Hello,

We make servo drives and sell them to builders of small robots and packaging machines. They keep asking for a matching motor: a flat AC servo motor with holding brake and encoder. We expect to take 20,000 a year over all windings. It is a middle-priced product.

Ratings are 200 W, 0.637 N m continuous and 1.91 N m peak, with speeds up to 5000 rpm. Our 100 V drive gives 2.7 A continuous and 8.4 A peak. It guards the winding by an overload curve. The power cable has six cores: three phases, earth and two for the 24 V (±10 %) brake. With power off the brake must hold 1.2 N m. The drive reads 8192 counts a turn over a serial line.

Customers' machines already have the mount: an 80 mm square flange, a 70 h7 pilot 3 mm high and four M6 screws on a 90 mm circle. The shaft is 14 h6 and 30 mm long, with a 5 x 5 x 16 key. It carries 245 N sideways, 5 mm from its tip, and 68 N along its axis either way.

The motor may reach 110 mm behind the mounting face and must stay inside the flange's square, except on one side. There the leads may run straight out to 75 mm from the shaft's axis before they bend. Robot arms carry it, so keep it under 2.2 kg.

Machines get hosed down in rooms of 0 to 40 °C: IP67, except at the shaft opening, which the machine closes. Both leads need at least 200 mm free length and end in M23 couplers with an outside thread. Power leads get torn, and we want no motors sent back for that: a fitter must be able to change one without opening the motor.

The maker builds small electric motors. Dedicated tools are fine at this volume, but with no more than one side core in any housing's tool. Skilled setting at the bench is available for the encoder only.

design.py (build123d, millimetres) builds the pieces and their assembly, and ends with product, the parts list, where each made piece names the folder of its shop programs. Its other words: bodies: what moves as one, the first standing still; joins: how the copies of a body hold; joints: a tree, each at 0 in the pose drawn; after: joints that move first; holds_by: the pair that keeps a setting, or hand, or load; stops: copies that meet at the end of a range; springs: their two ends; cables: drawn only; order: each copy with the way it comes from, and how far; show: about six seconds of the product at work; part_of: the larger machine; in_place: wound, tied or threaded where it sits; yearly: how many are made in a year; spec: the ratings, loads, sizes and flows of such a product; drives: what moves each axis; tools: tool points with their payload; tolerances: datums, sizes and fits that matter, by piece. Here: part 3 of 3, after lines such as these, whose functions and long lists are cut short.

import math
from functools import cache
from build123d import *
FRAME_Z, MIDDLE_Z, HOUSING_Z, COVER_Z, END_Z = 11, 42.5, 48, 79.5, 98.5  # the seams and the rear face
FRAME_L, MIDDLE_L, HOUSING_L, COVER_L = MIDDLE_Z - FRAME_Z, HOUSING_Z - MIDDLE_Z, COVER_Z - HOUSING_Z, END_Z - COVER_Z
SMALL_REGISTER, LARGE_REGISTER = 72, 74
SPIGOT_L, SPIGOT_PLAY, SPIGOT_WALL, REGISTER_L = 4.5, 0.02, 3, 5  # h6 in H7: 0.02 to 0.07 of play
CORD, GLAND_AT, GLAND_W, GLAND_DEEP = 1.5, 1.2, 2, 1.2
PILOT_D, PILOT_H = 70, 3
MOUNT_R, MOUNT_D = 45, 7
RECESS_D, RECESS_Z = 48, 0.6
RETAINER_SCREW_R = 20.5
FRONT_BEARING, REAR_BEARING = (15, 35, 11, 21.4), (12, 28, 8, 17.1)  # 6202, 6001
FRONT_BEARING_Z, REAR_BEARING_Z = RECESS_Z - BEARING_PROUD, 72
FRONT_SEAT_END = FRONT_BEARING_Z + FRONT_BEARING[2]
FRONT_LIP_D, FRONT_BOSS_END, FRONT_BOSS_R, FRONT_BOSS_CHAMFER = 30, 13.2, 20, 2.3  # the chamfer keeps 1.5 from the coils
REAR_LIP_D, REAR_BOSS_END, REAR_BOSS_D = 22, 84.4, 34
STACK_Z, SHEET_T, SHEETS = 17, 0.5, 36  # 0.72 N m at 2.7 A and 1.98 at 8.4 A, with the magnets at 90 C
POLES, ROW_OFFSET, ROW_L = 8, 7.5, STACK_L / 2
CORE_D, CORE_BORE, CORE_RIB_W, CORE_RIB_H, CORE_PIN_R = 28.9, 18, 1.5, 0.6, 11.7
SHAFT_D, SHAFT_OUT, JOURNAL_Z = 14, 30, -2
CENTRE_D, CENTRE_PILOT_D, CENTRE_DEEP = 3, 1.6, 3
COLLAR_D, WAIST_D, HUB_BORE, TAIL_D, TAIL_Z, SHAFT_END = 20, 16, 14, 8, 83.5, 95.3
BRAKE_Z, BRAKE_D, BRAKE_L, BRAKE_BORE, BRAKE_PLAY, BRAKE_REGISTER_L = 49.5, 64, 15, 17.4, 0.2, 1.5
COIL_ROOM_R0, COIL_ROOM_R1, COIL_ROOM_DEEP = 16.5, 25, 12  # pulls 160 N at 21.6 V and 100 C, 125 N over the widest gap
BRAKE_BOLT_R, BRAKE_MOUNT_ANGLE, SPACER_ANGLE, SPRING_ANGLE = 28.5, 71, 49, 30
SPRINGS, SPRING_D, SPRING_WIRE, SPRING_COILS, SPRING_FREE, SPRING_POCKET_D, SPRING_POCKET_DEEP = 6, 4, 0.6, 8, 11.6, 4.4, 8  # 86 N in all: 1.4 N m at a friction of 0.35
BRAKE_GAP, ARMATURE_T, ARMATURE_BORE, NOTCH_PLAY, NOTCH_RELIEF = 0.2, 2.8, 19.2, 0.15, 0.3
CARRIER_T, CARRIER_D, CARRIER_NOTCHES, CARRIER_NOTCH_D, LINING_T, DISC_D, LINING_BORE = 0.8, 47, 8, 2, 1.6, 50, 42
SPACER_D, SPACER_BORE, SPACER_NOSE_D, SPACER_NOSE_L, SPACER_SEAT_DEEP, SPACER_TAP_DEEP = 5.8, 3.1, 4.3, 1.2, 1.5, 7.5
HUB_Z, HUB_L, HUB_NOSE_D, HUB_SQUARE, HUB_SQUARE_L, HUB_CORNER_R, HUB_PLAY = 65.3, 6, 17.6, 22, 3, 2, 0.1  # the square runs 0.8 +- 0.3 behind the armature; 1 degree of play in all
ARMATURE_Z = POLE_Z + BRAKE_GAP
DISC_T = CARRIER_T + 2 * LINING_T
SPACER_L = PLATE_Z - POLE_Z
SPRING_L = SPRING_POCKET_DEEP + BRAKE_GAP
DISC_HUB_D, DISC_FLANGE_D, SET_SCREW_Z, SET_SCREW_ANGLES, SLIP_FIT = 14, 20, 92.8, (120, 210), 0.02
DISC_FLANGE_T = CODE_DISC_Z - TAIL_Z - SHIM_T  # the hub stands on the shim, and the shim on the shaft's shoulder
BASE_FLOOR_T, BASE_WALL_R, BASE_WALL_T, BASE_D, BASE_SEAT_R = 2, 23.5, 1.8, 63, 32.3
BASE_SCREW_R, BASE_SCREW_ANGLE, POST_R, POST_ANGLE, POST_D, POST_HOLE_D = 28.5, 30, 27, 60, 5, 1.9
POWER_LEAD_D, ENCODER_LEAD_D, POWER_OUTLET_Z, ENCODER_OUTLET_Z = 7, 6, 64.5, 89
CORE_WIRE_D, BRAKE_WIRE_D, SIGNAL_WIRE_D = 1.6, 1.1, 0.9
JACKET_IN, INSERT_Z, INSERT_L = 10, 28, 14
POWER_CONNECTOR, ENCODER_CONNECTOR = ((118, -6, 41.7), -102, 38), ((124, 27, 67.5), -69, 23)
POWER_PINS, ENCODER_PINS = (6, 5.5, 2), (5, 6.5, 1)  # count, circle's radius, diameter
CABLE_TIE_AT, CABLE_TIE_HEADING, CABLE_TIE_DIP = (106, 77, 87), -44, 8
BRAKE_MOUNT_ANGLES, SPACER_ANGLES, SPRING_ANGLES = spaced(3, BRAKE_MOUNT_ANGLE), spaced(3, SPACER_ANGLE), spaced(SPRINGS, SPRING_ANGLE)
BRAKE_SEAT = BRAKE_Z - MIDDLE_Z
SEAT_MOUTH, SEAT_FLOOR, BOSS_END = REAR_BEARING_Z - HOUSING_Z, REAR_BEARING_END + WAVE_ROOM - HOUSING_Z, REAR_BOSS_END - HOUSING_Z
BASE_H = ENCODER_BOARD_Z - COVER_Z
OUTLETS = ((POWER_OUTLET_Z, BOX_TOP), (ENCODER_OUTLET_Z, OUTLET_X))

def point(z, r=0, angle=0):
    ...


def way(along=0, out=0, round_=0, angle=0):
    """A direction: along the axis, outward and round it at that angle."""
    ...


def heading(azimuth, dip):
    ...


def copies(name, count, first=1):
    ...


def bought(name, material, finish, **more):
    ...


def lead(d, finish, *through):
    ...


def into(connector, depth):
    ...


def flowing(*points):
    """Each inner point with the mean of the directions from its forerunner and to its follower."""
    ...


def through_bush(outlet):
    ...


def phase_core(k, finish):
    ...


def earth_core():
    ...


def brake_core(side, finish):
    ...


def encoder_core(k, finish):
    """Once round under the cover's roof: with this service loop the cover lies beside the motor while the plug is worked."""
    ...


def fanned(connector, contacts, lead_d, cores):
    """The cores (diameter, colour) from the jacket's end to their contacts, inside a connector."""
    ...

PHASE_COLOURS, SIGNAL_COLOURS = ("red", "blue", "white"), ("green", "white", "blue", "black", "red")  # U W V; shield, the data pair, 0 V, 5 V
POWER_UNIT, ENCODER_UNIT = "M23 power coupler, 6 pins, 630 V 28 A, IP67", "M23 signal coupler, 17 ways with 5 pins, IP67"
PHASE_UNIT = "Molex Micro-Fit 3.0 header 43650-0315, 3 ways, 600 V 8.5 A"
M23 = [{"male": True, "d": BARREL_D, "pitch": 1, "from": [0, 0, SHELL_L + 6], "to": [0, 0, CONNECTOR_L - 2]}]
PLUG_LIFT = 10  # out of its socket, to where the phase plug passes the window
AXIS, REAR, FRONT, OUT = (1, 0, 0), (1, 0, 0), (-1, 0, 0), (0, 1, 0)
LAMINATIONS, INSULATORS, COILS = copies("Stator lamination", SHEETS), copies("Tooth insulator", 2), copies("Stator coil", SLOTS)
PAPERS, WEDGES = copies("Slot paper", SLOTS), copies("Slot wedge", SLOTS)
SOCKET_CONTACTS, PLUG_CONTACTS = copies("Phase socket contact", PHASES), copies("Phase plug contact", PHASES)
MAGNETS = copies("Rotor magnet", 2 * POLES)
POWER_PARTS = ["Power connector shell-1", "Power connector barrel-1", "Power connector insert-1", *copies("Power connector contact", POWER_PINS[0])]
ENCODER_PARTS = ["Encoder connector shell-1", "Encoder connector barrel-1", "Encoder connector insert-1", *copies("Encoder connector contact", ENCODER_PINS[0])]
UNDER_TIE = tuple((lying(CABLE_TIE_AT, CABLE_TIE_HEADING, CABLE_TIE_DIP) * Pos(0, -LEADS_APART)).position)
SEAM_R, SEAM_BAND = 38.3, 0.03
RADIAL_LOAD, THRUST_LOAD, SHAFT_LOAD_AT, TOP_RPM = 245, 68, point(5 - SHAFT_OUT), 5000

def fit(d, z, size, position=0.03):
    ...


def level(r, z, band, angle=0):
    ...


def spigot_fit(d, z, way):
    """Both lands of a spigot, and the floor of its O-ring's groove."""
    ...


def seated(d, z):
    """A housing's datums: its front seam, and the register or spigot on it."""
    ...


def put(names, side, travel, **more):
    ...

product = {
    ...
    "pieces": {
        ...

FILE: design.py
        "Front bearing inner ring": {"bought": "BEARING 6202"},  # both bearings are of the sealed kind with C3 play
        "Front bearing outer ring": {"bought": "BEARING 6202"},
        "Rear bearing inner ring": {"bought": "BEARING 6001"},
        "Rear bearing outer ring": {"bought": "BEARING 6001"},
        "Front circlip": bought("circlip DIN 471 15x1", "spring steel", "steel", grams=0.7, flexible=True),
        "Rear circlip": bought("circlip DIN 471 12x1", "spring steel", "steel", grams=0.5, flexible=True),
        "Wave washer": bought("crest-to-crest wave spring for a 28 mm bearing, 3 turns of 3.5 waves, strip 2.4 x 0.45, 42 N/mm, 5.1 high free, 89 N at 3", "spring steel", "blackened steel", grams=2, flexible=True),
        "Seam pin": bought("spring pin ISO 8752 2x12", "spring steel", "blackened steel", grams=0.2),
        "Core pin": bought("spring pin ISO 8752 2x12", "spring steel", "blackened steel", grams=0.2),
        "Hub shim": bought("shim ring DIN 988 8x14, 0.2 to 0.8 thick in steps of 0.1", "steel", "steel", grams=0.4),
        "Cover O-ring": {"bought": "ORING 69x1.5", "material": "rubber NBR"},
        "Housing O-ring": {"bought": "ORING 71x1.5", "material": "rubber NBR"},
        "Encoder disc": bought("optical encoder code disc, chrome on glass, 44 mm, 2048 lines with index and pole tracks", "glass", "clear", grams=3.4),
        "Encoder mask": bought("encoder reticle, chrome on glass, 5 x 5", "glass", "clear", grams=0.1),
        "Encoder sensor": bought("six-channel optical encoder sensor, QFN-32, 3.3 V", "plastic", "black plastic", grams=0.1),
        "Encoder LED": bought("infrared LED 850 nm 20 mA with collimating lens, legs formed", "steel", "gold", grams=0.3),
        "Board socket": bought("JST GH socket SM05B-GHS-TB", "PA6", "white plastic", grams=0.2),
        "Board plug": bought("JST GH plug GHR-05V-S", "PA6", "white plastic", grams=0.1),
        "Phase socket": bought(PHASE_UNIT, "PA6", "black plastic", grams=0.6),
        "Phase socket contact": bought(PHASE_UNIT, "brass", "tin", grams=0.06),
        "Phase plug": bought("Molex Micro-Fit 3.0 receptacle 43645-0300, 3 ways, 600 V 8.5 A", "PA6", "black plastic", grams=0.6),
        "Phase plug contact": bought("Molex Micro-Fit 3.0 crimp terminal 43030-0001, 0.5 mm2", "phosphor bronze", "tin", grams=0.1),
        "Brake socket": bought("JST PH socket S2B-PH-K, 2 A", "PA6", "white plastic", grams=0.2),
        "Brake plug": bought("JST PH plug PHR-2, 2 A", "PA6", "white plastic", grams=0.1),
        "Earth lug": bought("crimp ring terminal M3, 0.5 mm2", "copper", "tin", grams=0.25),
        "Power connector shell": bought(POWER_UNIT, "PA6", "#2a2a2c plastic", grams=30),
        "Power connector barrel": bought(POWER_UNIT, "brass", "nickel", grams=32, threads=M23, hosted=True),  # each barrel's thread takes a plug of the machine's own cables
        "Power connector insert": bought(POWER_UNIT, "PBT", "black plastic", grams=6),
        "Power connector contact": bought(POWER_UNIT, "brass", "gold", grams=0.7),
        "Encoder connector shell": bought(ENCODER_UNIT, "PA6", "#2a2a2c plastic", grams=30),
        "Encoder connector barrel": bought(ENCODER_UNIT, "brass", "nickel", grams=32, threads=M23, hosted=True),
        "Encoder connector insert": bought(ENCODER_UNIT, "PBT", "black plastic", grams=6),
        "Encoder connector contact": bought(ENCODER_UNIT, "brass", "gold", grams=0.2),
        "Cable tie": bought("cable tie 3 mm", "PA6", "#cfcfc6 plastic", grams=0.3),
        "Retainer screw, thread lock": {"bought": "ISO7380 M2.5x6", "finish": "blackened steel"},
        "Base screw, thread lock": {"bought": "ISO7380 M2.5x6", "finish": "blackened steel"},
        "Tie screw": {"bought": "ISO4762 M3x75"},  # a trade length, beyond those that the standard lists
        "Cover screw": {"bought": "ISO4762 M3x20", "finish": "blackened steel"},
        "Brake screw, thread lock": {"bought": "ISO4762 M3x20"},
        "Clamp screw, thread lock": {"bought": "ISO4762 M3x8", "finish": "blackened steel"},
        "Box screw, thread lock": {"bought": "ISO4762 M3x8", "finish": "blackened steel"},
        "Plate screw, thread lock": {"bought": "ISO7380 M3x16"},
        "Earth washer": {"bought": "DIN137 M3"},
        "Earth screw": {"bought": "ISO7045 M3x6"},
        "Hub set screw, thread lock": {"bought": "ISO4026 M3x3"},
        "Board screw": {"bought": "TAPPING 2.2x6.5"},
    },
    "bodies": {
        "stator": ["Front bracket-1"],
        # The lined disc turns with the rotor, and floats 0.1 along its hub when the brake opens
        "rotor": ["Shaft-1", "Key-1", *copies("Rotor core", 2), *copies("Core pin", 2), *MAGNETS, *copies("Balance ring", 2), "Rotor sleeve-1", "Front bearing inner ring-1", "Front circlip-1",
                  "Rear bearing inner ring-1", "Rear circlip-1", "Brake hub-1", "Brake disc-1", "Brake lining-1", "Hub shim-1", "Disc hub-1", "Encoder disc-1", *copies("Hub set screw, thread lock", 2)],
        "armature": ["Brake armature-1"],
    },
    "joins": [
        *[[a, b, "glue"] for a, b in zip(LAMINATIONS, LAMINATIONS[1:])],  # a bonded stack
        *[[sheet, "Stator frame-1", "press"] for sheet in LAMINATIONS],  # the frame is shrunk on
        *[[coil_, end, "tie"] for coil_ in COILS for end in INSULATORS],
        *[[paper_, other, "glue"] for paper_, *others in zip(PAPERS, COILS, WEDGES) for other in others],  # by the impregnating resin
        *[[name, "Connection board-1", "solder"] for name in (*COILS, *SOCKET_CONTACTS)],
        *[[contact, "Phase plug-1", "press"] for contact in PLUG_CONTACTS],  # a lance holds each
        ["Seam pin-1", "Front bracket-1", "press"], ["Seam pin-2", "Middle bracket-1", "press"],
        *[[pin_, core_, "press"] for pin_ in copies("Core pin", 2) for core_ in copies("Rotor core", 2)],
        *[[name, "Shaft-1", "press"] for name in ("Key-1", "Rotor core-1", "Rotor core-2", "Balance ring-1", "Balance ring-2", "Brake hub-1", "Front bearing inner ring-1", "Rear bearing inner ring-1")],
        *[[name, f"Rotor core-{1 + k // POLES}", "glue"] for k, name in enumerate(MAGNETS)],
        *[[f"Balance ring-{k}", f"Rotor core-{k}", "glue"] for k in (1, 2)],  # brass loosens on the shaft when hot
        *[["Rotor sleeve-1", name, "glue"] for name in copies("Balance ring", 2)],
        ["Brake lining-1", "Brake disc-1", "overmould"],
        ["Brake coil-1", "Brake bobbin-1", "linked"],
        ["Brake socket-1", "Brake bobbin-1", "glue"],
        ["Brake coil-1", "Brake socket-1", "solder"],
        *[["Coil potting-1", name, "glue"] for name in ("Brake bobbin-1", "Brake magnet body-1")],
        ["Encoder disc-1", "Disc hub-1", "glue"],
        ["Encoder mask-1", "Encoder sensor-1", "glue"],
        ["Encoder LED-1", "Encoder base-1", "glue"],
        *[[name, "Encoder board-1", "solder"] for name in ("Encoder sensor-1", "Encoder LED-1", "Board socket-1")],
        *[[f"{name} plug-1", f"{name} socket-1", "press"] for name in ("Board", "Phase", "Brake")],  # they latch
        ["Encoder connector barrel-1", "Power connector shell-1", "rests"],
    ],
    "joints": [
        {"name": "shaft", "type": "hinge", "on": "stator", "moves": "rotor", "at": point(FRONT_BEARING_Z), "axis": AXIS, "after": {"brake": BRAKE_GAP},
         "holds_by": ["Brake lining-1", "Brake plate-1"]},
        {"name": "brake", "type": "slide", "on": "stator", "moves": "armature", "at": point(ARMATURE_Z), "axis": FRONT, "range": [0, BRAKE_GAP]},
    ],
    "stops": [{"joint": "brake", "at": 0, "between": ["Brake armature-1", "Brake lining-1"]},
              {"joint": "brake", "at": BRAKE_GAP, "between": ["Brake armature-1", "Brake magnet body-1"]}],
    "springs": [{"copy": name, "from": ["stator", point(ARMATURE_Z - SPRING_L, BRAKE_BOLT_R, a)], "to": ["armature", point(ARMATURE_Z, BRAKE_BOLT_R, a)]}
                for name, a in zip(copies("Brake spring", SPRINGS), SPRING_ANGLES)],
    "drives": [{"joint": "shaft", "by": ["Stator frame-1", "Rotor sleeve-1"], "rated": 0.637, "peak": 1.91, "speed": TOP_RPM * 6, "brake": True}],
    "tools": [{"on": "Shaft-1", "at": SHAFT_LOAD_AT, "payload_kg": round(RADIAL_LOAD / 9.81)}],
    # Supply rails, all from the servo drive in its cabinet, which also holds the fuses, the winding's overload protection and the stop circuit:
    #   three phases, 100 V class, 2.7 A rated and 8.4 A peak: power lead, U V W (0.5 mm2) to the phase plug, earth to its screw on the housing's bare pad
    #   24 V, 0.23 A, through the stop relay with its varistor: power lead, two cores to the brake plug
    #   5 V, 0.1 A: encoder lead, with 0 V, the RS-485 pair and the shield, to the encoder board's socket
    "cables": [
        lead(POWER_LEAD_D, "#1e1e20 rubber", *through_bush(OUTLETS[0]),
             *flowing(through_bush(OUTLETS[0])[-1][0], (54, 91, 32), (50, 101, 34), (49, 110, 40), (50, 116, 50), (55, 118, 60), (67, 115, 71), (90, 87, 89), CABLE_TIE_AT),
             (CABLE_TIE_AT, heading(CABLE_TIE_HEADING, CABLE_TIE_DIP)), *flowing(CABLE_TIE_AT, (126, 60, 75), (130, 46, 62), (122, 24, 49), (119, 0, 45), POWER_CONNECTOR[0]),
             into(POWER_CONNECTOR, 0), into(POWER_CONNECTOR, JACKET_IN)),
        lead(ENCODER_LEAD_D, "#1e1e20 rubber", *through_bush(OUTLETS[1]),
             *flowing(through_bush(OUTLETS[1])[-1][0], (85, 68, 37), (63, 89, 26), (52, 108, 30), (50, 125, 42), (54, 136, 56), (65, 137, 72), (84, 119, 84), (95, 91, 82), UNDER_TIE),
             (UNDER_TIE, heading(CABLE_TIE_HEADING - 11, CABLE_TIE_DIP)), *flowing(UNDER_TIE, (115, 49, 76), ENCODER_CONNECTOR[0]),
             into(ENCODER_CONNECTOR, 0), into(ENCODER_CONNECTOR, JACKET_IN)),
        *[phase_core(k, f"{colour} plastic") for k, colour in enumerate(PHASE_COLOURS)],
        earth_core(),
        brake_core(1, "black plastic"), brake_core(-1, "black plastic"),
        *[encoder_core(k, f"{colour} plastic") for k, colour in enumerate(SIGNAL_COLOURS)],
        *fanned(POWER_CONNECTOR, POWER_PINS, POWER_LEAD_D, [*((CORE_WIRE_D, colour) for colour in (*PHASE_COLOURS, "green")), *[(BRAKE_WIRE_D, "black")] * 2]),
        *fanned(ENCODER_CONNECTOR, ENCODER_PINS, ENCODER_LEAD_D, [(SIGNAL_WIRE_D, colour) for colour in SIGNAL_COLOURS]),
    ],
    "order": [
        {"group": "ring board", "steps": [{"put": ["Connection board-1"]}, put(["Phase socket-1", *SOCKET_CONTACTS], REAR, 5)]},
        {"group": "stator", "steps": [
            {"put": LAMINATIONS[:1]}, *[put(sheet, REAR, 5) for sheet in LAMINATIONS[1:]],
            put(INSULATORS[0], FRONT, 10), put(INSULATORS[1], REAR, 10), put(PAPERS, REAR, 30), {"put": COILS, "in_place": "wound"}, put(WEDGES, REAR, 30),
            put("@ring board", REAR, 10),  # then the winding is impregnated with class F resin, baked and flash-tested
            put("Stator frame-1", FRONT, 40), {"put": ["Housing O-ring-1"], "in_place": "opened"}]},
        {"group": "cores", "steps": [
            {"put": ["Rotor core-1"]}, put(copies("Core pin", 2), REAR, 10), put("Rotor core-2", REAR, 10), put(MAGNETS[:POLES], FRONT, 12), put(MAGNETS[POLES:], REAR, 12)]},
        {"group": "rotor", "steps": [
            {"put": ["Shaft-1"]}, put("Balance ring-1", REAR, 85), put("@cores", REAR, 85), put("Balance ring-2", REAR, 65), {"put": ["Rotor sleeve-1"], "in_place": "wound"}]},
        {"group": "middle", "steps": [{"put": ["Middle bracket-1"]}, put("Seam pin-2", REAR, 15), {"put": copies("Housing O-ring", 2, 2), "in_place": "opened"}]},
        {"group": "coil", "steps": [{"put": ["Brake bobbin-1"]}, {"put": ["Brake coil-1"], "in_place": "wound"}, put("Brake socket-1", FRONT, 4)]},
        {"group": "disc", "steps": [{"put": ["Brake disc-1"]}, put("Brake lining-1", REAR, 5)]},  # in the lining's mould
        # The brake is built and run in on a dummy hub, and tested for gap, torque and release; its springs then keep the disc centred
        {"group": "brake", "steps": [
            {"put": ["Brake magnet body-1"]}, put("@coil", REAR, 15), {"put": ["Coil potting-1"], "in_place": "poured"},
            put(copies("Brake spacer", 3), REAR, 5), put(copies("Brake spring", SPRINGS), REAR, 12), put("Brake armature-1", REAR, 12),
            put("@disc", REAR, 10), put("Brake plate-1", REAR, 5), put(copies("Plate screw, thread lock", 3), REAR, 20)]},
        {"group": "housing", "steps": [{"put": ["Brake housing-1"]}, {"put": ["Cover O-ring-1"], "in_place": "opened"}, put("Wave washer-1", FRONT, 40)]},

        # With the hub locked on a spindle of the tail's size, the track is centred under a microscope to 0.01, and the adhesive is cured by light
        {"group": "code wheel", "steps": [{"put": ["Disc hub-1"]}, put("Encoder disc-1", REAR, 15)]},
        {"group": "board", "steps": [{"put": ["Encoder board-1"]}, put("Board socket-1", REAR, 5), put("Encoder sensor-1", FRONT, 5), put("Encoder mask-1", FRONT, 5)]},
        {"group": "cover", "steps": [{"put": ["Encoder cover-1"]}, put("Encoder lead bush-1", OUT, 10), put("Lead clamp-2", OUT, 20), put(copies("Clamp screw, thread lock", 2, 3), OUT, 15)]},
        {"group": "phase plug", "steps": [{"put": ["Phase plug-1"]}, put(PLUG_CONTACTS, REAR, 15)]},
        {"group": "box", "steps": [{"put": ["Terminal box-1"]}, put("Box gasket-1", way(out=-1), 5), put("Power lead bush-1", OUT, 10)]},
        {"put": ["Front bracket-1"]}, put("Seam pin-1", REAR, 12),
        put(["Front bearing inner ring-1", "Front bearing outer ring-1"], FRONT, 20), put("@rotor", REAR, 50), put("Front circlip-1", FRONT, 35),
        put("Bearing retainer-1", FRONT, 35), put(copies("Retainer screw, thread lock", 3), FRONT, 15),
        put("@stator", REAR, 90), put("@middle", REAR, 60),
        put("@brake", REAR, 50), put(copies("Brake screw, thread lock", 3), REAR, 55), put("Brake hub-1", REAR, 35),  # the hub with 24 V on the coil, so that the disc floats
        put(["Rear bearing inner ring-1", "Rear bearing outer ring-1"], REAR, 25), put("Rear circlip-1", REAR, 20),
        put("@housing", REAR, 50), put(copies("Tie screw", 4), REAR, 95),
        # The power lead comes ready made, with box and clamp slid back along it: its plugs and its lug go in through the window, in full view
        {"put": ["@phase plug"], "path": [[PLUG_LIFT, 0, 0], [0, 25, 0]]}, put("Brake plug-1", OUT, 20),
        put("Earth lug-1", OUT, 10), put("Earth washer-1", OUT, 10), put("Earth screw-1", OUT, 15),
        put("@box", OUT, 20), put(copies("Box screw, thread lock", 4), OUT, 25), put("Lead clamp-1", OUT, 20), put(copies("Clamp screw, thread lock", 2), OUT, 15),
        # A depth gauge from the base's seat to the shaft's shoulder picks the shim
        put("Hub shim-1", REAR, 15), put("Encoder base-1", REAR, 20), put(copies("Base screw, thread lock", 3), REAR, 25), put("Encoder LED-1", REAR, 15), put("@code wheel", REAR, 15),
        put("@board", REAR, 12), put(copies("Board screw", 3), REAR, 15),
        # The base is trimmed for the best signal and locked. With the rotor held by current from U to V, the hub is turned to the pole track's edge and locked
        *[put(name, way(0, 1, 0, a), 10) for name, a in zip(copies("Hub set screw, thread lock", 2), SET_SCREW_ANGLES)],
        put("Board plug-1", OUT, 20), put("@cover", REAR, 25), put(copies("Cover screw", 4), REAR, 30), put("Key-1", OUT, 10),
        put(POWER_PARTS, REAR, 60), put(ENCODER_PARTS, REAR, 60), {"put": ["Cable tie-1"], "in_place": "tied"},
    ],
    "show": [{"move": {"brake": BRAKE_GAP}, "seconds": 0.5}, {"move": {"shaft": 1080}, "seconds": 2.5}, {"move": {"shaft": 900}, "seconds": 0.8},
             {"move": {"shaft": 0}, "seconds": 2}, {"move": {"brake": 0}, "seconds": 0.4}],
    # The levels set the bearing's clamp, the wave spring's room (+- 0.25), the brake hub's place and the code disc's
    "tolerances": {
        "Front bracket": {**seated(PILOT_D, -1), "features": [
            {"at": [PILOT_D / 2, 0, -1], "size": "h7"}, fit(FRONT_BEARING[1], FRONT_SEAT_END - 3, "H7"), fit(LARGE_REGISTER, FRAME_Z - 3, "H7"),
            level(RETAINER_SCREW_R, RECESS_Z, 0.02, 60), level(FRONT_LIP_D / 2 + 1, FRONT_SEAT_END, 0.02), level(SEAM_R, FRAME_Z, SEAM_BAND)]},
        "Stator frame": {**seated(LARGE_REGISTER - SPIGOT_PLAY, -GLAND_AT / 2), "features": [
            *spigot_fit(LARGE_REGISTER, 0, -1), fit(LARGE_REGISTER, FRAME_L / 2, "H7"), level(SEAM_R, FRAME_L, SEAM_BAND)]},
        "Middle bracket": {**seated(LARGE_REGISTER - SPIGOT_PLAY, -GLAND_AT / 2), "features": [
            *spigot_fit(LARGE_REGISTER, 0, -1), *spigot_fit(LARGE_REGISTER, MIDDLE_L, 1), level(SEAM_R, MIDDLE_L, SEAM_BAND), level(COIL_ROOM_R0, BRAKE_SEAT, SEAM_BAND)]},
        "Brake housing": {**seated(LARGE_REGISTER, 3), "features": [
            fit(LARGE_REGISTER, 3, "H7"), fit(REAR_BEARING[1], SEAT_MOUTH + 4, "H7"), *spigot_fit(SMALL_REGISTER, HOUSING_L, 1),
            level(REAR_LIP_D / 2 + 1, SEAT_FLOOR, 0.05), level(BASE_WALL_R, HOUSING_L, 0.05)]},
        "Encoder cover": {**seated(SMALL_REGISTER, 3), "features": [fit(SMALL_REGISTER, 3, "H8")]},
        "Shaft": {"general": "ISO 2768-mK", "datums": [[FRONT_BEARING[0] / 2 + 0.7, 0, FRONT_SEAT_END], [FRONT_BEARING[0] / 2, 0, FRONT_SEAT_END - 5]], "features": [
            fit(SHAFT_D, JOURNAL_Z - 4, "h6", 0.02), fit(FRONT_BEARING[0], FRONT_SEAT_END - 5, "js5", 0.01), fit(REAR_BEARING[0], REAR_BEARING_Z + 4, "js5", 0.01),
            fit(CORE_BORE, STACK_Z + ROW_L, "js5", 0.02), fit(HUB_BORE, HUB_Z + HUB_L / 2, "js5", 0.02), fit(TAIL_D - SLIP_FIT, SET_SCREW_Z - 3, "js5", 0.01),
            level(HUB_BORE / 2 + 0.3, HUB_Z, 0.05), level(REAR_BEARING[0] / 2 + 0.3, REAR_BEARING_Z, 0.05), level(TAIL_D / 2 + 1, TAIL_Z, 0.05)]},
        **{name: {"features": [{"at": [bore / 2, 0, 1], "size": "JS6"}]} for name, bore in (("Rotor core", CORE_BORE), ("Balance ring", CORE_BORE), ("Brake hub", HUB_BORE))},
        "Disc hub": {"datums": [[DISC_HUB_D / 2, 0, -DISC_FLANGE_T], [TAIL_D / 2, 0, 1]], "features": [{"at": [TAIL_D / 2, 0, 1], "size": "H7"}, level(DISC_FLANGE_D / 2 - 1, 0, 0.03)]},
        "Encoder base": {"datums": [[BASE_WALL_R, 0, 0]], "features": [level(POST_R + 1.8, BASE_H, 0.07, POST_ANGLE)]},
        "Brake magnet body": {"datums": [[COIL_ROOM_R0, 0, 0]], "features": [level(COIL_ROOM_R0 - 3, BRAKE_L, SEAM_BAND)]},
        **{name: {"datums": [[r, 0, 0]], "features": [level(r, z, band)]} for name, r, z, band in (  # they set the brake's gap, 0.2 +- 0.04
            ("Brake spacer", SPACER_D / 2 - 0.3, SPACER_L, 0.01), ("Brake armature", COIL_ROOM_R0, ARMATURE_T, 0.01), ("Brake lining", DISC_D / 2 - 2, DISC_T, 0.02))},
    },
    "spec": {"grams": 1900, "volts": 100, "watts": 200, "rpm": TOP_RPM, "ip": 67, "celsius": [0, 40], "mates": [["Front bracket-1", f"PCD {2 * MOUNT_R}"]],
             "loads": [{"on": "Shaft-1", "newtons": RADIAL_LOAD, "way": [0, 0, -1], "at": point(5 - SHAFT_OUT, SHAFT_D / 2, 90)},
                       {"on": "Shaft-1", "newtons": THRUST_LOAD, "way": AXIS, "at": point(-SHAFT_OUT, CENTRE_D, 90)}]},
}
